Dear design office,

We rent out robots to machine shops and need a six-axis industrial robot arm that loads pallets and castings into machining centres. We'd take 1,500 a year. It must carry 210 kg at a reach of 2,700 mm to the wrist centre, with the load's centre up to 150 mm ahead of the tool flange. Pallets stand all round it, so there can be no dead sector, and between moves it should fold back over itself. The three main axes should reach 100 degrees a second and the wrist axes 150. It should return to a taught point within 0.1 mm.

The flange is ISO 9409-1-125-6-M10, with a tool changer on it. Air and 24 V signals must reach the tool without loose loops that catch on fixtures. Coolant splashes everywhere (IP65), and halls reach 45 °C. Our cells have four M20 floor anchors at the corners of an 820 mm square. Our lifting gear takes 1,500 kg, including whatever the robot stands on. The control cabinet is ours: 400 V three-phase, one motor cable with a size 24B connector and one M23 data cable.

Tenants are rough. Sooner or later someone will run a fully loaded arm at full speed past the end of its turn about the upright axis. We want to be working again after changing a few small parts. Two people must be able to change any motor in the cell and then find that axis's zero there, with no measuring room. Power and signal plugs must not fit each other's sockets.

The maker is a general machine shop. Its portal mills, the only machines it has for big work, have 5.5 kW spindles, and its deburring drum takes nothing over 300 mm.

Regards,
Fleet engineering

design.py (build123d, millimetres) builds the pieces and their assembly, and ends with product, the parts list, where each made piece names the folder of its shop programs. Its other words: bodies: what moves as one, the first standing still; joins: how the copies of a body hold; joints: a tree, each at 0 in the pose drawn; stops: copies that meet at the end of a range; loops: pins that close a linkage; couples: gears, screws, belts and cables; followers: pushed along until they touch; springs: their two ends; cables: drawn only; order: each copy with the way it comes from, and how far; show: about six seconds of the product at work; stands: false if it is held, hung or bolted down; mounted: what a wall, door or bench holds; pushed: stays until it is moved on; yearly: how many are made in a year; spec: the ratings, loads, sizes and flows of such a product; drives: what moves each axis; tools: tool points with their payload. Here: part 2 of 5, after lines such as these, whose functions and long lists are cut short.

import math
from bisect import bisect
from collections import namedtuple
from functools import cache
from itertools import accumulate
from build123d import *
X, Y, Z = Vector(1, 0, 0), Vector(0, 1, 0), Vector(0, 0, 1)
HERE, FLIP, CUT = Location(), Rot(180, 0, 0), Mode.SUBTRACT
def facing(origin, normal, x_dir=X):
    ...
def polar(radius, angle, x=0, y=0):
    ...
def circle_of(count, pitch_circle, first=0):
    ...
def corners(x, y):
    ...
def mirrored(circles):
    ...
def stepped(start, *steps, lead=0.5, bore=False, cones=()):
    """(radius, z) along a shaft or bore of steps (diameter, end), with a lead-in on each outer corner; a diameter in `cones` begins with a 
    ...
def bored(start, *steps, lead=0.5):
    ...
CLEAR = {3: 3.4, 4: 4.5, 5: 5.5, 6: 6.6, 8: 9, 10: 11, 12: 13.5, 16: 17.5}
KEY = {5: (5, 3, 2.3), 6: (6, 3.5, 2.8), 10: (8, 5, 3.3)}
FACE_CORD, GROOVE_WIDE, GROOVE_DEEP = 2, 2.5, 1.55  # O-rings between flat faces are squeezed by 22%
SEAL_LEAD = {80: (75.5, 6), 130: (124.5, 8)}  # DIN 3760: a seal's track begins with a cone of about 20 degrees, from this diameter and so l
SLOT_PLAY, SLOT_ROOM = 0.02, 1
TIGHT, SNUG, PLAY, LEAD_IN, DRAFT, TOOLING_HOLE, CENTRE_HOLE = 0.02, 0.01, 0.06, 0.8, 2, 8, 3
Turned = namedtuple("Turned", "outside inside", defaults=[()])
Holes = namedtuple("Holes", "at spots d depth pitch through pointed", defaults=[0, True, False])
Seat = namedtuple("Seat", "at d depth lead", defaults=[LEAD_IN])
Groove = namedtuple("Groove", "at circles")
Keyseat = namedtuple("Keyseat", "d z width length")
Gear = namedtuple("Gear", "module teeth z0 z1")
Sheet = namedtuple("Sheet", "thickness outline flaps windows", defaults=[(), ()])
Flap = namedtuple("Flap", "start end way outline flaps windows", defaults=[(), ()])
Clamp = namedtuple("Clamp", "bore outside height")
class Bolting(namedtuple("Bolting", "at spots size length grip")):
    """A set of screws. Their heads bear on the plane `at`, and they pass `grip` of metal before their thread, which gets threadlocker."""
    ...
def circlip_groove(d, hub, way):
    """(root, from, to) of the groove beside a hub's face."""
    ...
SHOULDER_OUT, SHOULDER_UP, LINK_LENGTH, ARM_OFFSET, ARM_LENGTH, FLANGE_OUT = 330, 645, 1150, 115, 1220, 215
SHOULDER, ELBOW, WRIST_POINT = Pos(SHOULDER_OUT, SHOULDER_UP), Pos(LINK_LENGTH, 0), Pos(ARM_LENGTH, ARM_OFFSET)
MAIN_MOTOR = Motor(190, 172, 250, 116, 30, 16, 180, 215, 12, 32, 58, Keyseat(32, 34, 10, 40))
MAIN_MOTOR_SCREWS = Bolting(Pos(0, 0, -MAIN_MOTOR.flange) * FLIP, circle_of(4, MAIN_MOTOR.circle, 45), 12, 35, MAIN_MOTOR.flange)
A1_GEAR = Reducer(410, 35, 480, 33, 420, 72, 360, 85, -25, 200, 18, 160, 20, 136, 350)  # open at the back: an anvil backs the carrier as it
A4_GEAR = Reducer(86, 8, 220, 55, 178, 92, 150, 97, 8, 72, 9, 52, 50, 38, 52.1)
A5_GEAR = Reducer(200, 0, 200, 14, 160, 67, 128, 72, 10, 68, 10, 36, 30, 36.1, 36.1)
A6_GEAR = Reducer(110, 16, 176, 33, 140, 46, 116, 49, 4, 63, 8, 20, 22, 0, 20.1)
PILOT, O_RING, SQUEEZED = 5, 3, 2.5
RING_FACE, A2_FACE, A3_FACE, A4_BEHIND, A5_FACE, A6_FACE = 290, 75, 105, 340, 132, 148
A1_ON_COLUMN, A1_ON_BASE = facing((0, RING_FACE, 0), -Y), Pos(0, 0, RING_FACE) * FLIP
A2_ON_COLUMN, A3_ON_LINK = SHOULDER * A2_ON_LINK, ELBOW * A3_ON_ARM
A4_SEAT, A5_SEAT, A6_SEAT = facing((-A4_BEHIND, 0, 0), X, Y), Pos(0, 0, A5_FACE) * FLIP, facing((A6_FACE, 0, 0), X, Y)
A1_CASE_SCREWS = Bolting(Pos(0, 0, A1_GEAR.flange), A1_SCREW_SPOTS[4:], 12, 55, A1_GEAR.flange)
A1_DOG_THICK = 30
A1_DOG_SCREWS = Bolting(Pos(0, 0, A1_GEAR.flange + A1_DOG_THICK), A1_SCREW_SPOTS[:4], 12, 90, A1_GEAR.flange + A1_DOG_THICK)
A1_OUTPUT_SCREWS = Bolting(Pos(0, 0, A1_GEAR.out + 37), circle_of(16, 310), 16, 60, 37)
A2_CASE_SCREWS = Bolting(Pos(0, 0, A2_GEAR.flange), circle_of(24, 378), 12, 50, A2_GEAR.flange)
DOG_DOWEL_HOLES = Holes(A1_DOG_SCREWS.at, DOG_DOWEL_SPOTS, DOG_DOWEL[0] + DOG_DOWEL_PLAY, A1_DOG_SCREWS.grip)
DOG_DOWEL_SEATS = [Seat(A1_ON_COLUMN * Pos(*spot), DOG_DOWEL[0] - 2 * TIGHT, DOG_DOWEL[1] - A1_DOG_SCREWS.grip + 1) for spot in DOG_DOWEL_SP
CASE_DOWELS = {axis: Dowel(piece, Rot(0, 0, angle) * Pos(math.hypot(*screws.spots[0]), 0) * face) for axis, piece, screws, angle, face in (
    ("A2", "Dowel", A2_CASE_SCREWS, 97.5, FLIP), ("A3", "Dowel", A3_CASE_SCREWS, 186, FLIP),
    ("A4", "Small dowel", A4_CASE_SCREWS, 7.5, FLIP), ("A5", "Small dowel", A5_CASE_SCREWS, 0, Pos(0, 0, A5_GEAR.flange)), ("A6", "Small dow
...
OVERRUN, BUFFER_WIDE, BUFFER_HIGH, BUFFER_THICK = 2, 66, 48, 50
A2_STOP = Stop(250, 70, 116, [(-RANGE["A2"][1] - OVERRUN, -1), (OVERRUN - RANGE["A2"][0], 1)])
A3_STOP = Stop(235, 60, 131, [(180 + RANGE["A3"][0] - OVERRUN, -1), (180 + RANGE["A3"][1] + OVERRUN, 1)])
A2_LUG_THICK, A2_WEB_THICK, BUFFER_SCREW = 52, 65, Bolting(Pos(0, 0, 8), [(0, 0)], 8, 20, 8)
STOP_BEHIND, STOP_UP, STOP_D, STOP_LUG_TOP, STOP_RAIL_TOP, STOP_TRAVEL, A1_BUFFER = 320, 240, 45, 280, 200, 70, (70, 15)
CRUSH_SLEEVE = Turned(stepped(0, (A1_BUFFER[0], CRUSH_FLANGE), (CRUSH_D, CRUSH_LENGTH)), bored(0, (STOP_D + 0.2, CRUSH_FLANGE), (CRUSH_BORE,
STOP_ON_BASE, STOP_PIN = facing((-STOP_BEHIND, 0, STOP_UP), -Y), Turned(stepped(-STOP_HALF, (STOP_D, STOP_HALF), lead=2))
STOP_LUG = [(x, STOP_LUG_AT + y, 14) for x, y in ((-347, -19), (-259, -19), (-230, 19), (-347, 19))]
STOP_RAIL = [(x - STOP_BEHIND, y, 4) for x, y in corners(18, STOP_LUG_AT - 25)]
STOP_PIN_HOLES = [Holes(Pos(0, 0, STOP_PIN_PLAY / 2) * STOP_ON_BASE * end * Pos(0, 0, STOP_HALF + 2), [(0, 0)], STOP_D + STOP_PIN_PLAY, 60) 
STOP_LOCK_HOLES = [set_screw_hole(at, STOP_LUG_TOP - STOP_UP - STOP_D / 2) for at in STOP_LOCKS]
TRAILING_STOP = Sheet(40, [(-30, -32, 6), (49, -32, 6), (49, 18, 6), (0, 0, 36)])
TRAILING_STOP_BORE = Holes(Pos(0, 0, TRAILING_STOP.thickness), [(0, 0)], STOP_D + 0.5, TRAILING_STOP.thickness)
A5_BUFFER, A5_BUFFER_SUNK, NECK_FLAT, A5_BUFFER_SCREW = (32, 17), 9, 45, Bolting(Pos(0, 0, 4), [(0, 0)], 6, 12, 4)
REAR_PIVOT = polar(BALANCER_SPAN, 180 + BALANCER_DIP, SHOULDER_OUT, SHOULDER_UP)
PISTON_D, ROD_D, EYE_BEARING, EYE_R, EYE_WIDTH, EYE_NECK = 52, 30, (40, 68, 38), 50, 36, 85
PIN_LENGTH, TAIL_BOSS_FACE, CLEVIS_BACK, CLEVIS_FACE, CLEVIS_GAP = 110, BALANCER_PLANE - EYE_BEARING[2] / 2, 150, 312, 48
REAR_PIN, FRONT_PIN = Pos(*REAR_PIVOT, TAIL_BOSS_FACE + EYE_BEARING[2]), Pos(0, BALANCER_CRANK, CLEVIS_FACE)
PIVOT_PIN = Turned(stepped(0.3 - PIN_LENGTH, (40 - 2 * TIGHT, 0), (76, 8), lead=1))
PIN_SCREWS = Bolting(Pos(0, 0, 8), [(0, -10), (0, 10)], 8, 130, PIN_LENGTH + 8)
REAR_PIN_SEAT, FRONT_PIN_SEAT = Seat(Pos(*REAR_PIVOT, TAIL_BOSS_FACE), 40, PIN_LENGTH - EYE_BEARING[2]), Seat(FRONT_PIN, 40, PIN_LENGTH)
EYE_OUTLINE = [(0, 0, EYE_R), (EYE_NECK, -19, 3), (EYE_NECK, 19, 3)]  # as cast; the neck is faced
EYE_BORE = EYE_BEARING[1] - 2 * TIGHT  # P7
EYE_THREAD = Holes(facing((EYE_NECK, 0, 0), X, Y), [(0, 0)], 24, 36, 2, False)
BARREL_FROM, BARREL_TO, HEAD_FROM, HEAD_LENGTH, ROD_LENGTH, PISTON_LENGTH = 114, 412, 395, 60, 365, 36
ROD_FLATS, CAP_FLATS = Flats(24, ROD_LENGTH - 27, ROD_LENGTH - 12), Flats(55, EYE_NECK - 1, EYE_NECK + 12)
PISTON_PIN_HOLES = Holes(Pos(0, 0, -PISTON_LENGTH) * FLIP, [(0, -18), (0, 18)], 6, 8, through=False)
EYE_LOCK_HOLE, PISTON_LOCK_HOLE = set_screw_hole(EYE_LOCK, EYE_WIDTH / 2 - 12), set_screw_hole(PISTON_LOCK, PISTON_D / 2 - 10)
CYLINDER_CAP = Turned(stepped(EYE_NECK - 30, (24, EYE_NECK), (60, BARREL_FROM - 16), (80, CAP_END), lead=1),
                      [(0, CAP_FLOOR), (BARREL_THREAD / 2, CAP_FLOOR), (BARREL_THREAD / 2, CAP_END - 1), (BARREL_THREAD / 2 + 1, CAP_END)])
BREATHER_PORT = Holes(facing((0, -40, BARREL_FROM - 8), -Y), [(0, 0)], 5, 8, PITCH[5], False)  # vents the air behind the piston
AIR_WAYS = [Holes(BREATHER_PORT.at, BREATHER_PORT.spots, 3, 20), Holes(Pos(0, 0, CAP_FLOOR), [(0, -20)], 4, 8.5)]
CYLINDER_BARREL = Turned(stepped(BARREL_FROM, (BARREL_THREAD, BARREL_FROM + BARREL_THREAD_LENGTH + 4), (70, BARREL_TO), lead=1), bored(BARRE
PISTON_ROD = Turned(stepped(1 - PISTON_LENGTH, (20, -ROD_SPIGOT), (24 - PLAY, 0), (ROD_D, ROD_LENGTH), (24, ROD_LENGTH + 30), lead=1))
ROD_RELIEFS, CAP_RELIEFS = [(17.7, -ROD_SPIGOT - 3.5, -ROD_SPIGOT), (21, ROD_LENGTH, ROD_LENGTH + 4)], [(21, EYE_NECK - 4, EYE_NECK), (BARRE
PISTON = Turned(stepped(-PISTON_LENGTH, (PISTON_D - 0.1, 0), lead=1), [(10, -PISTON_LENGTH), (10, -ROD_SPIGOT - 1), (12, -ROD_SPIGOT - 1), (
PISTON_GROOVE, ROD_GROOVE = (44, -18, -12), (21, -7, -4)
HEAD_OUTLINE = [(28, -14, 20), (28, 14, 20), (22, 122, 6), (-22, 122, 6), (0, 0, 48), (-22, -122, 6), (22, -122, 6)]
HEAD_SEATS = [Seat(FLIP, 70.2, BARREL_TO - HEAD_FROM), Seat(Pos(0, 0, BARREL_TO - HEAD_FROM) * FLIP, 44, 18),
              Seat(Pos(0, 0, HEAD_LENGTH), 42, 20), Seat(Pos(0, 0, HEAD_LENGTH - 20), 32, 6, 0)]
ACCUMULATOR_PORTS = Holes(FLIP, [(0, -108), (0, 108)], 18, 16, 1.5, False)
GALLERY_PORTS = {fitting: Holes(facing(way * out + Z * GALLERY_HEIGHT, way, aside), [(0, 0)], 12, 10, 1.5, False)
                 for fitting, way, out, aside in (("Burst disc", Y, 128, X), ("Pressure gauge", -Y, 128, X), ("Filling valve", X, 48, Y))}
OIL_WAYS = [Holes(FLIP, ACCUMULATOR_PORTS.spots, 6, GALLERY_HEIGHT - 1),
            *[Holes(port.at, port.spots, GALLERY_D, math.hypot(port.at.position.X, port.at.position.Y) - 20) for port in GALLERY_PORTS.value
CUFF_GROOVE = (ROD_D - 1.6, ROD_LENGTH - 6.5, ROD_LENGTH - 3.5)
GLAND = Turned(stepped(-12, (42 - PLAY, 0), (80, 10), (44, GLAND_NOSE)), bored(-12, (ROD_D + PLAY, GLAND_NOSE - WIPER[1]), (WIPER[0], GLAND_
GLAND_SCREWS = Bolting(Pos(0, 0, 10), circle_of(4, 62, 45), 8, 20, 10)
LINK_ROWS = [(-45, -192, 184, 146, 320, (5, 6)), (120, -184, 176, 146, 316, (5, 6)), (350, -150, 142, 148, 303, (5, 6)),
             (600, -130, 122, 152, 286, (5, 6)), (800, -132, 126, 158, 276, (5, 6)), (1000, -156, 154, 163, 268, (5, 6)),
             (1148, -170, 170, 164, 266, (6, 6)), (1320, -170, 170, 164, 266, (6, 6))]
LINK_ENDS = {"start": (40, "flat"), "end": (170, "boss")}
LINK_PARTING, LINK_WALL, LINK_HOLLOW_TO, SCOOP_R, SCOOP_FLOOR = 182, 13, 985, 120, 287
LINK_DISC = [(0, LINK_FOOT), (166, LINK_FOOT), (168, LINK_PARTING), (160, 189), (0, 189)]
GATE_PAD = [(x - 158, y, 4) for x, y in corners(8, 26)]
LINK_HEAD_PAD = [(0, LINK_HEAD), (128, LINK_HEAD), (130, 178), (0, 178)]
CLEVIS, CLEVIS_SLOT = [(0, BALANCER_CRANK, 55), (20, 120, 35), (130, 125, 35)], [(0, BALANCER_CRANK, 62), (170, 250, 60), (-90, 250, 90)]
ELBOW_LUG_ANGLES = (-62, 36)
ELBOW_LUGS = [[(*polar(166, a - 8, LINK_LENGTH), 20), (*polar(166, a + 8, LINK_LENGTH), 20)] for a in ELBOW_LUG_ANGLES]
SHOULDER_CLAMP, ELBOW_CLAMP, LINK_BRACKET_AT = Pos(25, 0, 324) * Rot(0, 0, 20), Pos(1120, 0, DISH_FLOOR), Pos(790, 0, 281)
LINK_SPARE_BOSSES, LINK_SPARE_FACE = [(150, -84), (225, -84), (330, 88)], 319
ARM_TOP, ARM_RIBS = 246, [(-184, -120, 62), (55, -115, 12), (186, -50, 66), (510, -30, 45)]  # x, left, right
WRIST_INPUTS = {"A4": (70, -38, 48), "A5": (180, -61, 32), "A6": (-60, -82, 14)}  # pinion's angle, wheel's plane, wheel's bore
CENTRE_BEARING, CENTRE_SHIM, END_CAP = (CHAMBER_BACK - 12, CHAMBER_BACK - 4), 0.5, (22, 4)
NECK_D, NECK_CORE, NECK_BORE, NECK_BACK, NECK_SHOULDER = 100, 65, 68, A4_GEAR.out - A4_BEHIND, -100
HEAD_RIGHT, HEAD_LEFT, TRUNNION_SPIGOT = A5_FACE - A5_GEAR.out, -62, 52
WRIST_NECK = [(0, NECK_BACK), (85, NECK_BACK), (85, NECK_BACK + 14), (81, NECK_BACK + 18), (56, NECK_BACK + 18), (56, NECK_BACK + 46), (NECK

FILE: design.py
NECK_BLEND = 10  # between neck and head, where the torques of A4 and A5 pass
WRIST_BODY_SEATS = {"neck": Seat(facing((NECK_BACK, 0, 0), -X, Y), 72 - SNUG, NECK_SHOULDER - NECK_BACK), "right": Seat(Pos(0, 0, HEAD_RIGHT), A5_GEAR.pilot_d, 22),
                    "left": Seat(Pos(0, 0, HEAD_LEFT) * FLIP, TRUNNION_SPIGOT, 28), "throat": Seat(facing((NECK_BACK, 0, 0), -X, Y), NECK_BORE, NECK_SHOULDER + 6 - NECK_BACK, 0)}
WRIST_BODY_SEALS = {name: Groove(WRIST_BODY_SEATS[seat].at, [(0, 0, r)]) for name, seat, r in (("Neck", "neck", 46), ("Head", "right", 60), ("Trunnion", "left", 36))}
# The A4 reducer's pilot holds the neck bearings by their outer rings alone, through shims that are made up to the measured seat.
NECK_SHIMS = (56, 71.8, 2)
NECK_BEARINGS = [NECK_BACK + PILOT + NECK_SHIMS[-1], NECK_SHOULDER - 17]
NECK_SPACER = Turned(stepped(NECK_BEARINGS[0] + 17, (71.8, NECK_BEARINGS[1])), bored(NECK_BEARINGS[0] + 17, (64, NECK_BEARINGS[1])))
HOLLOW_BACK, CENTRE_BACK = (WRIST_INPUTS[axis][1] - A4_BEHIND for axis in ("A5", "A6"))
HOLLOW_SHAFT = Turned(stepped(HOLLOW_BACK - 4, (32 + TIGHT, HOLLOW_BACK + 16), (33, NECK_BACK), (35 + TIGHT, NECK_BEARINGS[0] + 17), (41, NECK_BEARINGS[1]),
                              (35 + TIGHT, NECK_SHOULDER), (33.9, -48), (32 + TIGHT, -30)), bored(HOLLOW_BACK - 4, (18, -46), (22, -30)))
HOLLOW_SHAFT_KEYS = [Keyseat(32, HOLLOW_BACK + 8, 5, 12), Keyseat(32, -39, 5, 12)]
CENTRE_JOURNAL = [z - A4_BEHIND for z in CENTRE_BEARING]
CENTRE_SHAFT = Turned(stepped(CENTRE_JOURNAL[0] - 3, (12 + SNUG, CENTRE_JOURNAL[1]), (14 + TIGHT, CENTRE_BACK + 16), (16, -29), (14 + TIGHT, -15), lead=0.3))
CENTRE_SHAFT_KEYS = [Keyseat(14, CENTRE_BACK + 8, 5, 12), Keyseat(14, -22, 5, 12)]
CROSS_BEARINGS, CHEEK_INNER, CHEEK_FLOOR, CHEEK_FACE = [36, 87], 70, 96, 120
CROSS_SHAFT = Turned(stepped(15, (14 + TIGHT, 29), (20, CROSS_BEARINGS[0]), (15 + SNUG, CHEEK_FACE - 1), lead=0.3))
CROSS_SHAFT_KEYS = [Keyseat(14, 22, 5, 12), Keyseat(15, 107, 5, 12)]
CROSS_BORE = bored(CROSS_BEARINGS[0], (32 - SNUG, CROSS_BEARINGS[0] + 9), (27, CROSS_BEARINGS[1]), (32 - SNUG, CHEEK_FLOOR))
TRUNNION_TRACK = (80 + TIGHT, CHEEK_INNER, CHEEK_FLOOR - 10)  # the seal's track: induction-hardened to 55 HRC, and plunge-ground to Ra 0.4 with the bearing's seat
TRUNNION = Turned(stepped(CROSS_BEARINGS[0], (TRUNNION_SPIGOT - PLAY / 2, -HEAD_LEFT), (TRUNNION_TRACK[0], CHEEK_FLOOR), cones={TRUNNION_TRACK[0]: SEAL_LEAD[80]}), CROSS_BORE)
TRUNNION_SCREWS = Bolting(Pos(0, 0, CHEEK_FLOOR - 9), circle_of(6, 62, 30), 6, 35, CHEEK_FLOOR + HEAD_LEFT - 9)
BEARING_SLEEVE = Turned(stepped(CROSS_BEARINGS[0], (46 + 2 * TIGHT, CHEEK_FLOOR - 4), (54, CHEEK_FLOOR)), CROSS_BORE)
SIDE_WHEEL, SIDE_PINION = Gear(2, 70, 4, 20), Gear(2, 30, 4, 20)
HOLLOW_GROOVE, CENTRE_GROOVE, CROSS_GROOVE = circlip_groove(32, HOLLOW_BACK, -1), circlip_groove(14, CENTRE_BACK, -1), circlip_groove(15, CHEEK_FLOOR + SIDE_WHEEL.z1, 1)
JOURNAL_GROOVE = circlip_groove(12, CENTRE_JOURNAL[0], -1)
SIDE_SPAN = SIDE_WHEEL.module * (SIDE_WHEEL.teeth + SIDE_PINION.teeth) / 2

# ---- Swivel frame, its covers, and the flange to ISO 9409-1-125-6-M10
RING_INNER, RING_OUTER = 74, A5_FACE - A5_GEAR.flange
RIGHT_CHEEK, LEFT_CHEEK, GEAR_POCKET = [(0, 0, 100), (102, 0, 42)], [(0, 0, 92), (SIDE_SPAN - 4, 0, 51)], [(0, 0, 75), (SIDE_SPAN, 0, 34)]
# Ahead of the wrist body the right cheek runs inward to the nose as a heel, which carries the torque of A5
HEEL_FROM, HEEL_INNER, HEEL_COVE = 84, 44, 10
FORK_GAP = [(HEEL_FROM - HEEL_COVE - 100 + x, HEEL_COVE - RING_INNER + 20 + y, HEEL_COVE) for x, y in corners(100, 20)]  # x, and across to the left
SWIVEL_NOSE, SWIVEL_POST = [(0, 94), (36, 94), (88, 128), (88, A6_FACE), (0, A6_FACE)], 30
NOSE_SLOPE = math.degrees(math.atan2(SWIVEL_NOSE[2][1] - SWIVEL_NOSE[1][1], SWIVEL_NOSE[2][0] - SWIVEL_NOSE[1][0]))
A5_BUFFERS = [side * Pos(*SWIVEL_NOSE[1][::-1]) * Rot(0, 0, -NOSE_SLOPE) * facing((A5_BUFFER_SUNK, 22, 0), -X, Y) for side in (HERE, FLIP)]
SWIVEL_SEATS = {"A5": Seat(Pos(0, 0, RING_OUTER), A5_GEAR.nose_d, RING_OUTER - RING_INNER + 10), "bearing": Seat(Pos(0, 0, -CHEEK_FLOOR) * FLIP, 100 - SNUG, 20),
                "lip": Seat(Pos(0, 0, 20 - CHEEK_FLOOR) * FLIP, 88, 7), "collar": Seat(Pos(SIDE_SPAN, 0, -CHEEK_FLOOR) * FLIP, 55, 4),
                "sleeve": Seat(Pos(SIDE_SPAN, 0, 4 - CHEEK_FLOOR) * FLIP, 46, 82), "A6": Seat(A6_SEAT, A6_GEAR.rear_d, A6_GEAR.rear + 1),
                "miter": Seat(A6_SEAT * Pos(0, 0, -A6_GEAR.rear - 1), 50, 22)}
SWIVEL_DRAINS = Holes(Pos(0, 0, -CHEEK_INNER), [(0, -63), (0, 63)], 16, CHEEK_FLOOR - CHEEK_INNER, 1.5)
COVER_THICK, COVER_EDGE = 12, 5
COVER_SCREWS = Bolting(Pos(0, 0, 6), [polar(84, a) for a in (70, 115, 158, 202, 245, 290)] + [polar(44, a, SIDE_SPAN - 2) for a in (-65, 65)], 5, 16, 6)
COVER_OIL_HOLE = Holes(Pos(0, 0, COVER_THICK), [(0, 0)], 16, COVER_THICK, 1.5)
COVER_SPIGOT = 130
GEAR_COVER_SEAL, REDUCER_COVER_SEAL = Groove(FLIP, [(x, y, r + 3.5) for x, y, r in GEAR_POCKET]), Groove(FLIP, [(0, 0, 76)])
REDUCER_COVER = Turned(stepped(-4, (COVER_SPIGOT - 0.6, 0), (A5_GEAR.flange_d, 14), lead=1))
FLANGE_THICK, TOOL_PILOT, TOOL_PILOT_DEPTH = FLANGE_OUT - A6_FACE - A6_GEAR.out, 80, 8  # the centring bore is H7
TOOL_FLANGE = Turned(stepped(-FLANGE_THICK, (160, 0), lead=1), bored(-FLANGE_THICK, (A6_GEAR.pilot_d, -TOOL_PILOT_DEPTH), (TOOL_PILOT, 0)))
TOOL_FACE, GEAR_ON_FLANGE = facing((FLANGE_OUT, 0, 0), X, Y), Pos(0, 0, A6_FACE - FLANGE_OUT)
# The tool sits on the flange's turned face with nothing between. Six screws of class 10.9 at 43 kN hold 2,400 N m by friction, against the 1,950 of A6.
TOOL_SCREWS = Bolting(Pos(0, 0, 45), circle_of(6, 125, 30), 10, 60, 45)
TOOL_DOWEL = Holes(HERE, [(62.5, 0)], 10, FLANGE_THICK)

# ---- Mastering, one axis after the other. A dial gauge on a cartridge finds the angle at which the cartridge's pin sinks deepest into a notch on the other side of the joint.
# The notch is a 90 degree V across the motion and the pin ends in a ball, so there is one lowest point (0.01 on the gauge is 0.002 degrees at A1), and either flank lifts the pin out again.
# A4 and A6 are set by two marks, which pick the motor's turn; the resolver gives the angle within it
MASTERING = {"A1": -53, "A2": -40, "A3": 145, "A4": 0, "A5": 90, "A6": 0}
CARTRIDGE_LENGTH, CARTRIDGE_GAP, GAUGE_BALL_R, NOTCH_DEPTH, NOTCH_LENGTH = 42, 2, 2, 3, 8
NOTCHES = {"A1": facing((0, (RING_FACE + RING_LUG_TOP) / 2, NOTCH_LUG + RING_LUG_R), Z, Y), "A2": SHOULDER * Rot(0, 0, -21) * Pos(245, 0, A2_STOP.top),  # x along the V
           "A3": Rot(0, 0, 24) * Pos(222, 0, A3_STOP.top), "A5": facing((0, -RIGHT_CHEEK[0][2], 92), -Y, Z)}
CARTRIDGE_HOLES = {axis: Holes(across * NOTCHES[axis] * Pos(0, 0, CARTRIDGE_LENGTH + CARTRIDGE_GAP), [(0, 0)], 12, wall, 1.5) for axis, across, wall in (
    ("A1", Rot(0, 0, MASTERING["A1"]) * Rot(90, 0, 0), 17), ("A2", (SHOULDER * Rot(0, 0, -MASTERING["A2"])).inverse(), 26),
    ("A3", ELBOW * Rot(0, 0, -MASTERING["A3"]), 26), ("A5", Rot(0, 0, -MASTERING["A5"]), 22))}
ZERO_MARKS = {name: Holes(at * Rot(0, 0, 90), [(d / 2, 0)], 2, 5, through=False) for name, at, d in (
    ("A4", Pos(0, 0, A4_GEAR.nose), A4_GEAR.nose_d), ("Wrist body", A4_SEAT * Pos(0, 0, A4_GEAR.out) * Rot(0, 180, 0), 2 * WRIST_NECK[1][0]),
    ("A6", Pos(0, 0, A6_GEAR.flange), A6_GEAR.flange_d), ("Tool flange", Pos(0, 0, -FLANGE_THICK) * Rot(0, 180, 0), 160))}

# ---- Dress pack
# The clamps hold the hoses by ribs that lie in the corrugations; both are drawn smooth
HOSE_CLAMP, HARNESS_CLAMP, GUIDE_RING = Clamp(MEDIA_HOSE + 2, 88, 52), Clamp(HARNESS_HOSE + 3, 68, 38), Clamp(92, 120, 64)
# From the spring's collar to the tool the media hose is held nowhere: it slides through the spring's socket and the bell-mouthed guide.
# The wrist draws out up to 450 of it, against 119 N at rest and 320 N at the end; the spring would go solid at 680.
SPRING_SOCKET, HOSE_GUIDE, GUIDE_LENGTH = Clamp(68, 96, 52), Clamp(70, 104, 60), 56
CLAMP_SCREWS = Bolting(Pos(0, 0, 6), [(-27, 0), (27, 0)], 6, 12, 6)
LONG_CLAMP_SCREWS = CLAMP_SCREWS._replace(length=16)  # into the link arm
GUIDE_SCREWS = CLAMP_SCREWS._replace(spots=[(-36, 0), (36, 0)])
SPRING_R, SPRING_WIRE, SPRING_TURNS, SPRING_LINE, SPRING_FRONT, SPRING_KNEE, SPRING_BEND, SPRING_DROP = 35.5, 5, 40, -75, 115, -280, 260, 80
TAIL_PLATE_AT, DECK_AT = facing((0, TAIL_PAD_FACE - 6, 0), Y), facing((0, ARM_TOP, 0), Y)  # x ahead, y to the left
TAIL_PLATE = Sheet(6, [(-466, -125, 14), (-412, 130, -40), (-250, 290, 25), (-300, 305, 20), (-515, 170, 20), (-600, -100, 12), (-590, -185, 14), (-555, -185, 14)])
TAIL_PLATE_SCREWS = Bolting(FLIP, [(-476, 30), (-476, 110)], 10, 25, 6)
TAIL_CLAMPS = [Pos(-285, 288, 6) * Rot(0, 0, 205), Pos(-582, -145, 6) * Rot(0, 0, 275), Pos(-490, 110, 0) * Rot(0, 0, 255) * FLIP]
SIDE_BRACKET_AT = Pos(0, 0, SIDE_PAD_FACE)
SIDE_BRACKET = Sheet(6, [(-64, 328, 6), (14, 328, 6), (20, 366, 0), (-70, 366, 0)],
                     [Flap((-70, 366), (20, 366), 1, [(0, 0, 0), (90, 0, 0), (70, 95, 20), (-20, 190, 16), (-85, 185, 16), (-40, 50, -30)])])
SIDE_BRACKET_SCREWS = Bolting(Pos(0, 0, 6), [(-50, 338), (0, 338)], 10, 20, 6)
SIDE_CLAMPS = [Pos(-50, 172) * Rot(0, 0, 4) * FLIP, Pos(25, 84) * Rot(0, 0, 2) * FLIP]
LINK_BRACKET = Sheet(6, [(-30, -134, 6), (30, -134, 6), (14, 131, 0), (-36, 131, 0)],
                     [Flap((-36, 131), (14, 131), -1, [(0, 0, 0), (50, 0, 0), (40, 40, 10), (-30, 80, 6), (-94, 80, 6), (-94, 52, 6), (-10, 26, -10)])])
LINK_BRACKET_SCREWS = Bolting(Pos(0, 0, 6), [(0, -40), (0, 40)], 8, 16, 6)
GUIDE_ON_BRACKET = Pos(-64, 66, 6)
CARRIER = Sheet(6, [(-350, 36, 0), (-212, 36, 0), (-208, 40, -4), (150, 52, 8), (150, 105, 12), (-60, 150, -30), (-95, 205, 12), (-150, 205, 12), (-280, 172, -40), (-338, 105, 12)],
                [Flap((-212, 36), (-350, 36), -1, [(0, 0, 0), (138, 0, 0), (142, 1, -4), (368, 12, 8), (368, 44, 8), (335, 110, -20), (282, 340, 10), (255, 352, 10), (215, 122, -30), (10, 60, 10)],
                      windows=[[(270, 26, 5), (352, 26, 5), (305, 62, 5)]])])
CARRIER_SCREWS = Bolting(Pos(0, 0, 6), [(-184, 56), (-184, 100), (55, 56), (55, 96)], 8, 20, 6)
SPRING_CLAMP = Pos(SPRING_FRONT + 7, -SPRING_LINE, 6)
FRONT_PLATE = Sheet(6, [(176, -104, 8), (568, -128, 8), (654, -50, 8), (650, 0, 8), (480, 90, -40), (408, 205, 10), (365, 205, 10), (176, 45, 8)],
                    windows=[[(370, 27, 5), (390, 27, 5)], *[[(x, -50, 4), (x + 4, -50, 4)] for x in (478, 518, 558)]])
FRONT_PLATE_SCREWS = Bolting(Pos(0, 0, 6), [(186, 30), (186, -47), (510, 10), (510, -22)], 8, 20, 6)
FRONT_CLAMP = Pos(612, -28, 6) * Rot(0, 0, -8)
GUIDE_THREADS = GUIDE_SCREWS.seen(FRONT_CLAMP).tapped(FRONT_PLATE.thickness)
# The hose's end is held from a slit ring that is clamped round the flange's rim, outside the tool's joint
FLANGE_CLAMP, SADDLE_FACE, SADDLE_THICK, SADDLE_END = Turned(stepped(-13, (180, -1)), bored(-13, (160, -1))), 95, 13, 30
FLANGE_CLAMP_SCREW = Bolting(facing((9, 97, -7), X, Y), [(0, 0)], 6, 20, 10)
HOLDER_ON_TOOL, HOSE_HOLDER = facing((0, -SADDLE_FACE, 0), -Y), Sheet(6, [(x, 52 + y, 6) for x, y in corners(24, 59)])
HOLDER_SCREWS = LONG_CLAMP_SCREWS._replace(spots=[(x, 13 + y) for x, y in corners(20, 9)])
FLANGE_CLAMP_THREADS = [FLANGE_CLAMP_SCREW.tapped(10), HOLDER_SCREWS.seen(HOLDER_ON_TOOL).tapped(SADDLE_THICK)]
CLAMP_ON_HOLDER = Pos(0, 79, 6) * Rot(0, 0, 90)


# ======== Features
def rim(circles, grow=0):
    """Tangent points of a line drawn anticlockwise round circles (x, y, r); a negative r is an inside corner. Gives (in, middle, out) for each."""
    circles = [(Vector(x, y), r + grow) for x, y, r in circles]
    normals = []
    for (a, ra), (b, rb) in zip(circles, circles[1:] + circles[:1]):
        normals.append(math.atan2((b - a).Y, (b - a).X) - math.acos((ra - rb) / (b - a).length))
    points = []
    for (centre, r), before, after in zip(circles, normals[-1:] + normals, normals):
        sweep_angle = (after - before) % math.tau - (math.tau if r < 0 else 0)
        points.append([centre + Vector(math.cos(t), math.sin(t)) * r for t in (before, before + sweep_angle / 2, after)])
    return points


def outline(circles, grow=0):
    """A sketch of straight sides and round corners."""
    points = rim(circles, grow)
    edges = []
    for (a, middle, b), (following, _, _) in zip(points, points[1:] + points[:1]):
        edges += [Edge.make_three_point_arc(a, middle, b)] if (a - middle).length > 1e-4 else []
        edges += [Edge.make_line(b, following)] if (b - following).length > 1e-4 else []
    return Face(Wire(edges))


def prism(circles, z0, z1, at=HERE, mode=Mode.ADD, grow=0):
    return extrude(at * Pos(0, 0, z0) * outline(circles, grow), z1 - z0, Plane(at).z_dir, mode=mode)


def lug(circles, widest, *ends, at=HERE, grow=0):
    """A cast lug with its draft, from its widest level to one end or to both."""
    halves = [Solid.extrude_taper(outline(circles, grow), Z * abs(end - widest), DRAFT) for end in ends]
    return [at * Pos(0, 0, widest) * (half if end > widest else half.mirror(Plane.XY)) for half, end in zip(halves, ends)]


def spin(profile, at=HERE, mode=Mode.ADD):
    """Revolves a closed outline of (radius, z)."""
    return revolve(at * Face(Wire.make_polygon([(r, 0, z) for r, z in profile])), Axis(at), mode=mode)


def disc(d, z0, z1, at=HERE, mode=Mode.ADD, bore=0, taper=0):
    """A round boss or ring; taper makes it that much smaller in radius at z1."""
    return spin([(bore / 2, z0), (d / 2, z0), (d / 2 - taper, z1), (bore / 2, z1)], at, mode)


def turn(piece):
    """Revolves a turned piece from its outside and its bore."""
    z0, z1 = piece.outside[0][1], piece.outside[-1][1]
    inside = list(piece.inside) or [(0, z1)]
    return spin(piece.outside + inside[::-1] + ([(0, z0)] if inside[0][1] > z0 else []))


def centre_holes(piece):
    for z, way in ((piece.outside[0][1], 1), (piece.outside[-1][1], -1)):
        spin([(0, z), (CENTRE_HOLE * math.tan(math.radians(30)), z), (0, z + way * CENTRE_HOLE)], mode=CUT)


def groove(root, z0, z1):
    disc(root + 20, z0, z1, mode=CUT, bore=root)


def spanner_flats(*pairs):
    for across, z0, z1 in pairs:
        for way in (1, -1):
            prism([(way * across + x, y, 0) for x, y in corners(across / 2, across)], z0, z1, mode=CUT)


def groove_line(seal, grow=0):
    return seal.at * (outline(seal.circles, grow).outer_wire() if len(seal.circles) > 1 else Wire.make_circle(seal.circles[0][2] + grow))


def face_grooves(*seals):
    for seal in seals:
        extrude(Face(groove_line(seal, GROOVE_WIDE / 2), [groove_line(seal, -GROOVE_WIDE / 2)]), GROOVE_DEEP, -Plane(seal.at).z_dir, mode=CUT)


def drill(*groups):
    """Plain and tapped holes. A blind thread ends in its core hole and the drill's point."""
    cutters = []
    for h in groups:
        r, core, deep = h.d / 2, (h.d - h.pitch) / 2, h.depth + 2 * h.pitch
        tip = [(core, -h.depth), (core, -deep), (0, -deep - core * math.tan(math.radians(20)))] if h.pitch and not h.through else [(0, -h.depth - 0.3 * h.d * h.pointed)]
        cutter = Solid.revolve(Face(Wire.make_polygon([(x, 0, z) for x, z in [(0, 0), (r, 0), (r, -h.depth), *tip]])), 360, Axis.Z)
        cutters += [h.at * Pos(x, y) * cutter for x, y in h.spots]
    add(cutters, mode=CUT)


def bore(*seats):
    """Seats for spigots and bearings, each with its lead-in."""
    cutters = []
    for s in seats:
        r = s.d / 2
        cutters.append(spin([(0, 0), *[(r + s.lead, 0)] * bool(s.lead), (r, -s.lead), (r, -s.depth), (0, -s.depth)], s.at, Mode.PRIVATE))
    add(cutters, mode=CUT)


def slot_outline(slot):
    return [(way * SLOT_ROOM, 0, (slot.d + SLOT_PLAY) / 2) for way in (-1, 1)]


def dowel_slots(*slots):
    add([prism(slot_outline(slot), -slot.depth, 0, slot.at, Mode.PRIVATE) for slot in slots], mode=CUT)


def vee_notch(at):
    """A 90 degree V along the frame's x, which ends in the cutter's cones."""
    half, deep = NOTCH_LENGTH / 2, NOTCH_DEPTH
    extrude(at * Face(Wire.make_polygon([(-half, -deep, 0), (-half, 0, -deep), (-half, deep, 0)])), NOTCH_LENGTH, Plane(at).x_dir, mode=CUT)
    for end in (at * Pos(-half, 0), at * Pos(half, 0) * Rot(0, 0, 180)):
        revolve(end * Face(Wire.make_polygon([(0, 0, 0), (0, 0, -deep), (0, deep, 0)])), Axis(end), 180, mode=CUT)


def key_place(seat):
    return Pos(seat.d / 2 - KEY[seat.width][1], 0, seat.z)


def key_form(width, length, at=HERE, mode=Mode.ADD):
    reach = (length - width) / 2
    prism([(0, -reach, width / 2), (0, reach, width / 2)], 0, KEY[width][0], at * Plane.YZ.location, mode)


def keyseats(seats, mode=CUT):
    for seat in seats:
        key_form(seat.width, seat.length, key_place(seat), mode)


def keyway(d, width, z0, z1):
    with Locations((0, 0, z0)):
        Box(d / 2 + KEY[width][2], width, z1 - z0, align=(Align.MIN, Align.CENTER, Align.MIN), mode=CUT)


def flank(module, count, backlash):
    """(radius, half angle) up one flank of a 20 degree involute tooth."""
    pitch_r, pressure = module * count / 2, math.radians(20)
    base, root, tip = pitch_r * math.cos(pressure), pitch_r - 1.25 * module, pitch_r + module
    half = (math.pi * module / 2 - backlash) / 2 / pitch_r + math.tan(pressure) - pressure
    start = max(base, root)
    radii = [start + (tip - start) * share for share in (0, 0.15, 0.4, 0.7, 1)]
    points = [(r, math.degrees(half - math.tan(math.acos(base / r)) + math.acos(base / r))) for r in radii]
    return ([(root, points[0][1])] if root < base else []) + points


# The spur gears run at up to 21 m/s, so no quench follows the hob: they are cut from tempered bar to ISO 1328 grade 6, and gas nitrided, which doesn't move the flanks.
# The most loaded mesh, at the wrist's input, has 560 MPa on its flanks at rated torque and 880 at the peak; the nitrided flanks endure 1,000.
BACKLASH = 0.05


def teeth(gear):
    """Cuts the gaps of a spur gear out of its blank."""
    side = [(r, 180 / gear.teeth - half) for r, half in flank(gear.module, gear.teeth, BACKLASH)]
    upper, lower = ([Vector(polar(r, way * a)) for r, a in side] for way in (1, -1))
    beyond = Vector(side[-1][0] + gear.module, 0)
    edges = [Edge.make_line(lower[0], upper[0]), Edge.make_line(upper[-1], beyond), Edge.make_line(beyond, lower[-1])]
    for points in (upper, lower):
        edges += [Edge.make_spline(points[-5:])] + ([Edge.make_line(*points[:2])] if len(points) > 5 else [])
    gap = Pos(0, 0, gear.z0) * Face(Wire(edges))
    extrude([Rot(0, 0, 360 * (k + 0.5) / gear.teeth) * gap for k in range(gear.teeth)], gear.z1 - gear.z0, Z, mode=CUT)


def tip_d(gear):
    return gear.module * (gear.teeth + 2)


def hexagon(across, z0, z1, mode=Mode.ADD):
    prism([(*polar(across / math.sqrt(3), 60 * k), 0) for k in range(6)], z0, z1, mode=mode)


def bend_radius(thickness):
    return thickness * (1 if thickness < 6 else 1.5)


def flap_edge(flap):
    """The frame on a flap's bend line: x along it, y out of the sheet."""
    (x0, y0), (x1, y1) = flap.start, flap.end
    return Pos(x0, y0) * Rot(0, 0, math.degrees(math.atan2(y1 - y0, x1 - x0)))


def flap_frame(flap, thickness):
    """Where a flap lies once it is bent square."""
    centre = thickness + bend_radius(thickness) if flap.way > 0 else -bend_radius(thickness)
    return flap_edge(flap) * Pos(0, 0, centre) * Rot(90 * flap.way, 0, 0) * Pos(0, 0, -centre)


def fold(face, thickness=None, at=HERE):
    """A sheet with its windows, bends and flaps."""
    t = thickness or face.thickness
    prism(face.outline, 0, t, at)
    for window in face.windows:
        prism(window, 0, t, at, CUT)
    for flap in face.flaps:
        edge, length = at * flap_edge(flap), math.dist(flap.start, flap.end)
        centre = t + bend_radius(t) if flap.way > 0 else -bend_radius(t)
        strip = Face(Wire.make_polygon([(0, 0, 0), (length, 0, 0), (length, 0, t), (0, 0, t)]))
        revolve(edge * strip, Axis(edge * facing((0, 0, centre), X * flap.way, Y)), 90)
        fold(flap, t, at * flap_frame(flap, t))


def first_flap(sheet):
    return flap_frame(sheet.flaps[0], sheet.thickness)


# ======== Sculpted bodies
def cross_section(x, y0, y1, z0, z1, above, below, parting, slope):
    """A full-cornered oval across X whose two halves lean in from the parting."""
    y, half, edges = (y0 + y1) / 2, (y1 - y0) / 2, []
    for high, power in ((z1 - parting, above), (z0 - parting, below)):
        lean = min(slope * abs(high), 0.6 * half)
        turns = [k * math.pi / 400 for k in range(401)]
        rise = [abs(math.sin(t)) ** (2 / power) if 0 < k < 400 else 0 for k, t in enumerate(turns)]
        unit = [Vector(math.copysign(abs(math.cos(t)) ** (2 / power), math.cos(t)), r) for t, r in zip(turns, rise)]
        run = [0, *accumulate((b - a).length for a, b in zip(unit, unit[1:]))]
        spots = [(bisect(run, s := run[-1] * k / 16) - 1, s) for k in range(1, 16)]
        picked = [unit[0], *(unit[i] + (unit[i + 1] - unit[i]) * ((s - run[i]) / (run[i + 1] - run[i])) for i, s in spots), unit[-1]]
        points = [Vector(x, y + (half - lean * p.Y) * p.X, parting + high * p.Y) for p in picked]
        ways = [Vector(0, -lean, way * high) * (run[-1] / 16) for way in (1, -1)]
        edges.append(Edge.make_spline(points, ways, parameters=list(range(17)), scale=False))
    return Wire(edges)


def closed_end(row, depth, how, parting):
    """Rows that close an end: "flat" with a round edge, or as a round "boss" about Z."""
    x, y0, y1, z0, z1, above, below = row
    y, rows = (y0 + y1) / 2, []
    for f in (0.12, 0.2, 0.3, 0.4, 0.5, 0.6, 0.7, 0.8, 0.87, 0.93, 0.97, 0.99, 1):
        out, edge = math.sqrt(1 - f * f), abs(depth) * (1 - f) * 0.6
        if how == "flat":
            sizes = y0 + edge, y1 - edge, z0 + edge, z1 - edge
        else:
            sizes = y + (y0 - y) * f, y + (y1 - y) * f, *(parting + (z - parting) * (1 - out ** n) ** (1 / n) for z, n in ((z0, below), (z1, above)))
        rows.append((x + depth * (1 - out), *sizes, above, below))
    return rows


def evened(rows, count):
    """Rows at even steps, on curves that pass through the given ones without overshooting."""
    steps = [math.hypot(b[0] - a[0], max(abs(v - u) for u, v in zip(a[1:5], b[1:5]))) for a, b in zip(rows, rows[1:])]
    rates = [[(v - u) / h for u, v in zip(a, b)] for a, b, h in zip(rows, rows[1:], steps)]
    slopes = [rates[0], *([2 * p * q / (p + q) if p * q > 0 else 0 for p, q in zip(a, b)] for a, b in zip(rates, rates[1:])), rates[-1]]
    out = []
    for i in range(count):
        s, k = i * sum(steps) / (count - 1), 0
        while k < len(steps) - 1 and s > steps[k]:
            s, k = s - steps[k], k + 1
        t, h = s / steps[k], steps[k]
        out.append([(1 + 2 * t) * (1 - t) ** 2 * a + t * (1 - t) ** 2 * h * p + t * t * (3 - 2 * t) * b + t * t * (t - 1) * h * q
                    for a, b, p, q in zip(rows[k], rows[k + 1], slopes[k], slopes[k + 1])])
    return out

def sculpt(rows, wall=0, start=None, end=None, parting=0):
    """A smooth casting along X through its rows; with a wall, the room inside it."""
    rows = [(*r[:5], *r[5]) for r in rows]
    near = [(rows[max(k - 1, 0)], rows[min(k + 1, len(rows) - 1)]) for k in range(len(rows))]
    rows = [(r[0], *(r[i] + wall * math.hypot(1, (b[i] - a[i]) / (b[0] - a[0])) * (1 if i % 2 else -1) for i in range(1, 5)), *r[5:]) for r, (a, b) in zip(rows, near)]
    if start:
        rows = closed_end((rows[0][0] + wall, *rows[0][1:]), start[0] - wall, start[1], parting) + rows[1:]
    if end:
        rows = rows[:-1] + closed_end((rows[-1][0] - wall, *rows[-2][1:]), wall - end[0], end[1], parting)[::-1]
    rows = evened(rows, 44 if end else 20)
    near = [(rows[max(k - 1, 0)], rows[min(k + 1, len(rows) - 1)]) for k in range(len(rows))]
    steep = [min(math.hypot(1, max(abs(b[1] - a[1]), abs(b[2] - a[2])) / (b[0] - a[0])), 4) for a, b in near]
    return Solid.make_loft([cross_section(*r, parting, math.tan(math.radians(DRAFT)) * s) for r, s in zip(rows, steep)])


def draft_end(x, parting):
    """Leans the flat rear end of a casting in from its parting."""
    for way in (1, -1):
        split(bisect_by=Plane((x + 1, 0, parting + 0.5), z_dir=(1, 0, -way / 40)))


UPRIGHT, AHEAD = facing((0, 0, 0), Y), facing((0, 0, 0), X, Y)


# ======== Base and junction box
def octagon(z, side, corner, wall=0):
    radius = 60
    long, short = side - radius, math.sqrt(2) * (corner - radius) - (side - radius)
    spots = sorted(corners(long, short) + corners(short, long), key=lambda p: math.atan2(p[1], p[0]))
    return Pos(0, 0, z) * outline([(x, y, radius) for x, y in spots], -wall)


def corner_frames():
    return [Rot(0, 0, 45 + 90 * k) * AHEAD for k in range(4)]


@cache
def base_skin(stock=0):
    with BuildPart() as skin:
        loft([octagon(*level) for level in BASE_LEVELS], ruled=True)
        for k in range(4):
            add(lug(FOOT, 0, FOOT_HEIGHT, at=Rot(0, 0, 90 * k)))
        disc(2 * BASE_BOSS + 12, BASE_ROOF + 10, BASE_TOP, taper=6)
        prism(BOX_PAD, -80, 0, BOX_ON_BASE)
        add(lug(STOP_RAIL, 150, STOP_RAIL_TOP))
        for circles in (STOP_LUG, mirrored(STOP_LUG)):
            add(lug(circles, 0, STOP_LUG_TOP))
        x, y, z = CARTRIDGE_HOLES["A1"].at.position
        add(lug([(u - 8.5, v, 4) for u, v in corners(5, 10)], STOP_LUG_TOP - 2, z + 14, at=Pos(x, y) * Rot(0, 0, math.degrees(math.atan2(y, x)))))
        add(lug([(DRAIN_TO - 50 + x, y, 4) for x, y in corners(46, 14)], 160, DRAIN_UP + 15, at=DRAIN_TURN))
        add(lug(BASE_GATE, 0, BASE_GATE_TOP))
        split(bisect_by=Plane.XY.offset(SOLE_HEIGHT))
        split(bisect_by=Plane.XZ.offset(-FOOTPRINT / 2))
        for k in range(4):
            add(lug(SOLE, SOLE_HEIGHT, -stock, at=Rot(0, 0, 90 * k)))
    return skin.part


@cache
def base_room():
    with BuildPart() as room:
        loft([octagon(*BASE_LEVELS[0], BASE_WALL), octagon(132, *BASE_LEVELS[1][1:], BASE_WALL), octagon(BASE_ROOF, *BASE_LEVELS[3][1:])], ruled=True)
        disc(2 * BASE_BOSS, BASE_ROOF + 1, BASE_CEILING, mode=CUT, taper=6)
        prism([(170, 0, 16), (DRAIN_TO, 0, 16)], BASE_CEILING + 1, BASE_ROOF + 1, DRAIN_TURN, CUT)
        disc(BASE_THROAT, 100, BASE_TOP + 30)
        for at in corner_frames():
            prism(FORK_POCKET, 280, 400, at)
        prism(CABLE_MOUTH, -100, 20, BOX_ON_BASE)
    return room.part


def make_base():
    skin, room = base_skin(), base_room()
    with BuildPart() as base:
        add(skin)
        add(room, mode=CUT)
        bore(*BASE_SEATS, *BASE_SPOT_FACES)
        drill(FLOOR_HOLES, BASE_PIN_HOLES, A1_OUTPUT_SCREWS.seen(A1_ON_BASE).clear(), BOX_SCREWS.seen(BOX_ON_BASE).tapped(), BASE_EARTH_STUD.seen(BOX_ON_BASE).tapped(),
              *STOP_PIN_HOLES, *STOP_LOCK_HOLES, CARTRIDGE_HOLES["A1"], DRAIN_HOLE, *DRAIN_WAYS)
        dowel_slots(OUTPUT_DOWELS["A1"].socket(A1_ON_BASE))
    return base.part


def make_floor_plate():
    with BuildPart() as plate:
        fold(FLOOR_PLATE)
        chamfer(plate.edges().group_by(Axis.Z)[-1], FLOOR_PLATE_CHAMFER)
        drill(FLOOR_THREADS, ANCHOR_HOLES)
    return plate.part


def square_flap(length, reach, corner=0):
    return [(0, 0, 0), (length, 0, 0), (length - corner, reach - corner, corner), (corner, reach - corner, corner)]


BOX_LEG, LIP_WIDE, BOX_REACH = BOX_DEPTH - 4 * BOX_SHEET, 24, BOX_HIGH - BOX_MIDDLE
BOX_LIP = Flap((0, BOX_LEG), (2 * BOX_HALF, BOX_LEG), 1, square_flap(2 * BOX_HALF, LIP_WIDE))
JUNCTION_BOX = Sheet(BOX_SHEET, [(-BOX_HALF, BOX_LOW, 0), (BOX_HALF, BOX_LOW, 0), (BOX_HALF, BOX_HIGH, 0), (-BOX_HALF, BOX_HIGH, 0)],
                     [Flap((-way * BOX_HALF, y), (way * BOX_HALF, y), 1, square_flap(2 * BOX_HALF, BOX_LEG), [BOX_LIP]) for way, y in ((1, BOX_HIGH), (-1, BOX_LOW))], [CABLE_MOUTH])
SIDE_EDGE = [(BOX_REACH, 2 * BOX_SHEET, BOX_SHEET), (BOX_REACH, BOX_DEPTH - 2 * BOX_SHEET, BOX_SHEET), (BOX_REACH - LIP_WIDE, BOX_DEPTH - BOX_SHEET, 0), (BOX_REACH - LIP_WIDE, BOX_DEPTH, 0)]
BOX_SIDE = Sheet(BOX_SIDE_THICK, SIDE_EDGE + [(-x, y, r) for x, y, r in SIDE_EDGE[::-1]])
PANEL_ON_BOX = Pos(0, 0, BOX_DEPTH + GASKET)
LID_LOW, LID_HIGH, LID_HALF = BOX_LOW - 2 * BOX_SHEET, BOX_HIGH + 2 * BOX_SHEET, BOX_HALF + 0.2 - bend_radius(BOX_SHEET)
CONNECTOR_PANEL = Sheet(BOX_SHEET, [(-LID_HALF, LID_LOW, 0), (LID_HALF, LID_LOW, 0), (LID_HALF, LID_HIGH, 0), (-LID_HALF, LID_HIGH, 0)],
                        [Flap(a, b, -1, square_flap(LID_HIGH - LID_LOW, BOX_DEPTH - 4, 3)) for a, b in (((LID_HALF, LID_HIGH), (LID_HALF, LID_LOW)), ((-LID_HALF, LID_LOW), (-LID_HALF, LID_HIGH)))],
                        [[(MOTOR_SOCKET_AT[0] + x, MOTOR_SOCKET_AT[1] + y, 3) for x, y in corners(53, 15)]])
BOX_NUTS = [LID_SCREWS, SPLICE_SCREWS.seen(SPLICE_ON_BOX), CASE_SCREWS.seen(CASE_ON_BOX)]
BOX_HOLES, BOX_NUT_HOLES = [BOX_SCREWS.clear(), BASE_EARTH_STUD.clear()], [screws.clinched(BOX_SHEET) for screws in BOX_NUTS]
PANEL_HOLES = [LID_SCREWS.seen(PANEL_ON_BOX.inverse()).clear(),
               *[Holes(Pos(0, 0, BOX_SHEET), [spot], d, BOX_SHEET) for spot, d in ((DATA_SOCKET_AT, DATA_THREAD + 0.5), (MEDIA_SOCKET_AT, MEDIA_THREAD + 0.5), (EARTH_AT, CLEAR[8]))]]
PANEL_DRILLED = [SOCKET_SCREWS.clinched(BOX_SHEET), *[SIDE_SCREWS.seen(PANEL_ON_BOX.inverse() * side).clear() for side in BOX_SIDES]]


def make_junction_box():
    with BuildPart() as box:
        fold(JUNCTION_BOX)
        drill(*BOX_HOLES, *BOX_NUT_HOLES)
    return box.part


def make_box_side():
    return bracket(BOX_SIDE, [SIDE_SCREWS.tapped(BOX_SIDE_THICK)], [])


def make_connector_panel():
    with BuildPart() as panel:
        fold(CONNECTOR_PANEL)
        drill(*PANEL_HOLES, *PANEL_DRILLED)
    return panel.part


def make_resolver_board():
    with BuildPart() as board:
        with BuildSketch():
            Rectangle(*BOARD_SIZE[:2])
            with Locations(*BOARD_SCREWS.spots):
                Circle(1.6, mode=CUT)
        extrude(amount=BOARD_SIZE[2])
    return board.part


# ======== Column
A1_MOTOR_AXIS, TAIL_BOSS = Pos(-A1_MOTOR_BEHIND, 0, 0) * UPRIGHT, 72
A2_LUGS = [(A2_STOP.lug_corners(k, 0.3) + A2_STOP.lug_corners(k, 0.3, A2_LUG_THICK)[::-1])[::way] for k, (_, way) in enumerate(A2_STOP.ends)]
A2_LUG_WEB = [(130, -120, 25), *[(x, y, r + 3) for x, y, r in [*A2_STOP.lug_corners(0, 0.3, A2_WEB_THICK), A2_LUGS[0][2]]], (205, 10, 45)]
A2_WEB_HOLLOW = [(120, -104, 10), (268, -108, 10), (268, -84, 10), (180, -12, 10), (120, -12, 10)]
# Holes for the screws of the milling fixtures; in the sloping flanks each starts on a small flat that is cast in
TOOLING_FLAT_D, TOOLING_FLATS = 13, [Pos(-415, 560, -79) * FLIP, Pos(40, 435, -240) * FLIP, Pos(40, 435, 96)]
COLUMN_TOOLING = [*[Holes(at * Pos(0, 0, 20), [(0, 0)], TOOLING_HOLE, 56) for at in (*TOOLING_FLATS, Pos(-415, 560, 180))],
                  Holes(A2_ON_COLUMN, [polar(A2_STOP.radius - 14, -1)], TOOLING_HOLE, 100),
                  Holes(A1_ON_COLUMN, [(x + aside, z) for x, z in RING_LUGS for aside in (-7, 7)], TOOLING_HOLE, RING_LUG_TOP - RING_FACE + 12)]


@cache
def column_skin():
    with BuildPart() as skin:
        add(sculpt(COLUMN_ROWS, **COLUMN_ENDS))
        draft_end(COLUMN_ROWS[0][0], 0)
        split(bisect_by=Plane((0, COLUMN_CROWN, 0), z_dir=-Y))
        split(bisect_by=Plane.XY.offset(COLUMN_LEFT))
        spin(COLUMN_RING, UPRIGHT)
        spin(A1_BULGE, A1_MOTOR_AXIS * Pos(-A1_BULGE_BEHIND, 0))
        disc(2 * A2_BARREL + 4, A2_BARREL_BACK - 20, A2_FACE, SHOULDER, taper=2)
        disc(TAIL_BOSS + 12, 100, TAIL_BOSS_FACE, Pos(*REAR_PIVOT), taper=6)
        add(lug(A2_LUG_WEB, 0.3, -12, A2_FACE, at=SHOULDER))
        for circles in A2_LUGS:
            add(lug(circles, 0.3, -8, A2_STOP.top, at=SHOULDER))
        add(lug(SIDE_PAD, 190, SIDE_PAD_FACE, grow=2))
        for x, z in RING_LUGS:
            prism([(x, -z, RING_LUG_R), (x, -0.6 * z, 30)], RING_FACE, RING_LUG_TOP, UPRIGHT)
        prism(TAIL_PAD, TAIL_PAD_FACE, 530, UPRIGHT)
        add(lug(TAIL_STEP, 0.3, *TAIL_STEP_ENDS))
    return skin.part


def tooling_flats():
    add([disc(TOOLING_FLAT_D, 0, 16, at * Rot(0, 0, 90), Mode.PRIVATE, taper=-2) for at in TOOLING_FLATS], mode=CUT)


def column_windows():
    prism(TOP_WINDOW, 560, 790, UPRIGHT)
    prism(LEFT_WINDOW, -280, -100)
    prism(RIGHT_WINDOW, 100, 200)
    disc(BOWL_MOUTH, -310, -150, SHOULDER)


@cache
def column_room():
    """The motor bay and the bowl of the A2 motor, with their windows."""
    rows = [(x, bottom + swell, top - swell, left + swell, right - swell, fullness) for (x, bottom, top, left, right, fullness), swell in zip(COLUMN_ROWS, COLUMN_SWELL)]
    with BuildPart() as room:
        add(sculpt(rows, COLUMN_WALL, **COLUMN_ENDS))
        with Locations((0, DECK, 0)):
            Box(1300, 600, 800, align=(Align.CENTER, Align.MIN, Align.CENTER), mode=Mode.INTERSECT)
        disc(68, 136, 200, Pos(*REAR_PIVOT), CUT)
        prism(TAIL_PAD, TAIL_PAD_FACE, TAIL_PAD_FACE + 36, UPRIGHT, CUT, grow=-6)
        for spot in TAIL_TOP_HOLES.spots:
            disc(26, -38, 0, TAIL_TOP_HOLES.at * Pos(*spot), CUT)
        prism(A2_WEB_HOLLOW, 4, 50, SHOULDER)
        disc(2 * A2_BARREL - 4, A2_BARREL_BACK, 120, SHOULDER, CUT)
        prism(A2_LUGS[1], 50, 120, SHOULDER, CUT, grow=6)
        disc(2 * A1_MOTOR_PAD - 2, DECK + 1, 470, A1_MOTOR_AXIS)
        disc(2 * A1_MOTOR_PAD, DECK - 1, A1_MOTOR_FACE - 2, A1_MOTOR_AXIS, CUT)
        for x, y, d in A1_MOTOR_LANDS:
            disc(d, 0, 3, A1_MOTOR_ON_COLUMN * Pos(x, y), CUT)
        column_windows()
    return room.part


@cache
def gear_chamber():
    """Room for the A1 centre gear and its pinion"""
    with BuildPart() as chamber:
        prism([(0, 0, 146), (-A1_MOTOR_BEHIND + 4, 0, 40)], RING_FACE - 10, DECK_UNDER - 4, UPRIGHT)
        disc(72, RING_FACE + 40, A1_MOTOR_FACE + 10, A1_MOTOR_AXIS * Pos(1, 0))
    return chamber.part


TUBE_COLLAR_SEAT, A2_FACING = Seat(facing((0, DECK_UNDER - 4, 0), -Y), 142, 4), 2 * A2_BARREL + 10


def make_column():
    skin, room, chamber = column_skin(), column_room(), gear_chamber()
    with BuildPart() as column:
        add(skin)
        add(room, mode=CUT)
        add(chamber, mode=CUT)
        disc(A2_FACING, A2_FACE, A2_FACE + 30, SHOULDER, CUT)
        bore(*COLUMN_SEATS.values(), TUBE_COLLAR_SEAT, REAR_PIN_SEAT, *DOG_DOWEL_SEATS)
        drill(A1_CASE_SCREWS.seen(A1_ON_COLUMN).tapped(), MAIN_MOTOR_SCREWS.seen(A1_MOTOR_ON_COLUMN).tapped(), A2_CASE_SCREWS.seen(A2_ON_COLUMN).tapped(),
              A1_DOG_SCREWS.seen(A1_ON_COLUMN).tapped(), VENT_HOLE,
              *[BUFFER_SCREW.seen(at).tapped() for at in A2_STOP.buffers(SHOULDER)], PIN_SCREWS.seen(REAR_PIN).tapped(), SIDE_BRACKET_SCREWS.seen(SIDE_BRACKET_AT).tapped(),
              TAIL_PLATE_SCREWS.seen(TAIL_PLATE_AT).tapped(), TAIL_TOP_HOLES, TAIL_SMALL_HOLES, COLUMN_OIL_HOLE, COLUMN_OIL_WAY, *COLUMN_TOOLING)
        dowel_slots(CASE_DOWELS["A2"].socket(A2_ON_COLUMN))
        tooling_flats()
        for axis in ("A1", "A2"):
            vee_notch(NOTCHES[axis])
    return column.part


def turned(piece, *groups, keys=(), grooves=(), seals=(), flats=()):
    """A turned piece with its holes, keyseats and grooves."""
    with BuildPart() as part:
        turn(piece)
        keyseats(keys)
        spanner_flats(*flats)
        face_grooves(*seals)
        for sizes in grooves:
            groove(*sizes)
        if groups:
            drill(*groups)
    return part.part


def make_cable_tube():
    return turned(CABLE_TUBE)


def make_stop_pin():
    return turned(STOP_PIN)


def make_trailing_stop():
    return bracket(TRAILING_STOP, [TRAILING_STOP_BORE], [])


def make_crush_sleeve():
    return turned(CRUSH_SLEEVE)


DOG_HALF = [(289, 10, 6), (269, 24, -8), (0, 0, 260), (*polar(253, 40), 8), (*polar(220, 40), 8)]
A1_DOG = Sheet(A1_DOG_THICK, DOG_HALF + [(0, 0, -A1_GEAR.nose_d / 2 - 1.5)] + mirrored(DOG_HALF))
A1_DOG_HOLES = [holes._replace(at=Pos(0, 0, A1_DOG_THICK), depth=A1_DOG_THICK) for holes in (A1_DOG_SCREWS.clear(), DOG_DOWEL_HOLES)]
DOG_SECTOR = [(0, 0, 0), (300, -300, 0), (300, 300, 0)]  # where the flange of the A1 case is plain


def make_a1_dog():
    return bracket(A1_DOG, A1_DOG_HOLES, [])


def make_a1_pinion():
    with BuildPart() as pinion:
        turn(A1_PINION)
        teeth(A1_PINION_GEAR)
        keyway(A1_PINION_BORE, MAIN_MOTOR.key.width, 0, A1_PINION_GEAR.z1)
    return pinion.part


def make_motor_adapter():
    return turned(ADAPTER, ADAPTER_SCREWS.clear(), ADAPTER_SCREWS.sunk(9), MAIN_MOTOR_SCREWS.tapped(), ADAPTER_OIL_HOLES, grooves=[ADAPTER_GROOVE])


# ======== Counterbalance
def make_eye():
    with BuildPart() as eye:
        add(lug(EYE_OUTLINE, 0, -EYE_WIDTH / 2, EYE_WIDTH / 2))
        split(bisect_by=Plane(EYE_THREAD.at), keep=Keep.BOTTOM)
        bore(Seat(FLIP * Pos(0, 0, EYE_WIDTH / 2), EYE_BORE, EYE_WIDTH))
        drill(EYE_THREAD, EYE_LOCK_HOLE)
    return eye.part


def make_pivot_pin():
    return turned(PIVOT_PIN, PIN_SCREWS.clear())


def make_cylinder_cap():
    with BuildPart() as cap:
        turn(CYLINDER_CAP)
        groove(*CAP_RELIEFS[0])
        disc(*CAP_RELIEFS[1], mode=CUT)
        spanner_flats(CAP_FLATS)
        drill(BREATHER_PORT, *AIR_WAYS)
    return cap.part


def make_cylinder_barrel():
    return turned(CYLINDER_BARREL)


def make_cylinder_head():
    with BuildPart() as head:
        prism(HEAD_OUTLINE, 0, HEAD_LENGTH)
        bore(*HEAD_SEATS)
        drill(ACCUMULATOR_PORTS, GLAND_SCREWS.seen(Pos(0, 0, HEAD_LENGTH)).tapped(), *GALLERY_PORTS.values(), *OIL_WAYS)
    return head.part


def make_gland():
    return turned(GLAND, GLAND_SCREWS.clear())


def make_piston_rod():
    return turned(PISTON_ROD, grooves=[*ROD_RELIEFS, ROD_GROOVE, CUFF_GROOVE], flats=[ROD_FLATS])


def make_piston():
    return turned(PISTON, PISTON_PIN_HOLES, PISTON_LOCK_HOLE, grooves=[PISTON_GROOVE])


# ======== Link arm
SCOOP_AXIS = facing((0, 0, SCOOP_FLOOR + SCOOP_R), X, Z)

LINK_DOGS = [(A2_STOP, A2_STOP.radius, 158), (A3_STOP, LINK_LENGTH - A3_STOP.radius, 170)]  # stop, x, root
LINK_TOOLING = [Holes(Pos(0, 0, 189), [polar(154, 140), polar(154, -140)], TOOLING_HOLE, 50), Holes(ELBOW * Pos(0, 0, 212), [polar(177, a) for a in ELBOW_LUG_ANGLES], TOOLING_HOLE, 40)]


@cache
def link_skin():
    with BuildPart() as skin:
        add(sculpt(LINK_ROWS, parting=LINK_PARTING, **LINK_ENDS))
        draft_end(LINK_ROWS[0][0], LINK_PARTING)
        disc(2 * SCOOP_R, -100, 700, SCOOP_AXIS, CUT)
        spin(LINK_DISC)
        spin(LINK_HEAD_PAD, ELBOW)
        add(lug(GATE_PAD, LINK_PARTING + 0.3, 150))
        add(lug(CLEVIS, LINK_PARTING + 0.3, CLEVIS_BACK, CLEVIS_FACE))
        for pad in ELBOW_LUGS:
            add(lug(pad, LINK_PARTING + 0.3, 173, 212))
        for stop, x, root in LINK_DOGS:
            add(lug(stop.dog_outline(x, root), root, stop.top - BUFFER_HIGH))
        for axis in ("A2", "A3"):
            x, y, z = CARTRIDGE_HOLES[axis].at.position
            add(lug([(x, y, 15), (x, 0.72 * y, 24)], LINK_PARTING + 0.3, z - CARTRIDGE_HOLES[axis].depth, z))
        add(lug([(-20, 0, 22), (20, 0, 22)], -44, 0, at=SHOULDER_CLAMP))
        add(lug([(x - 14, y, 12) for x, y in corners(40, 44)], -12, 0, at=LINK_BRACKET_AT))
        for spot in LINK_SPARE_BOSSES:
            disc(32, 296, LINK_SPARE_FACE, Pos(*spot), taper=4)
    return skin.part
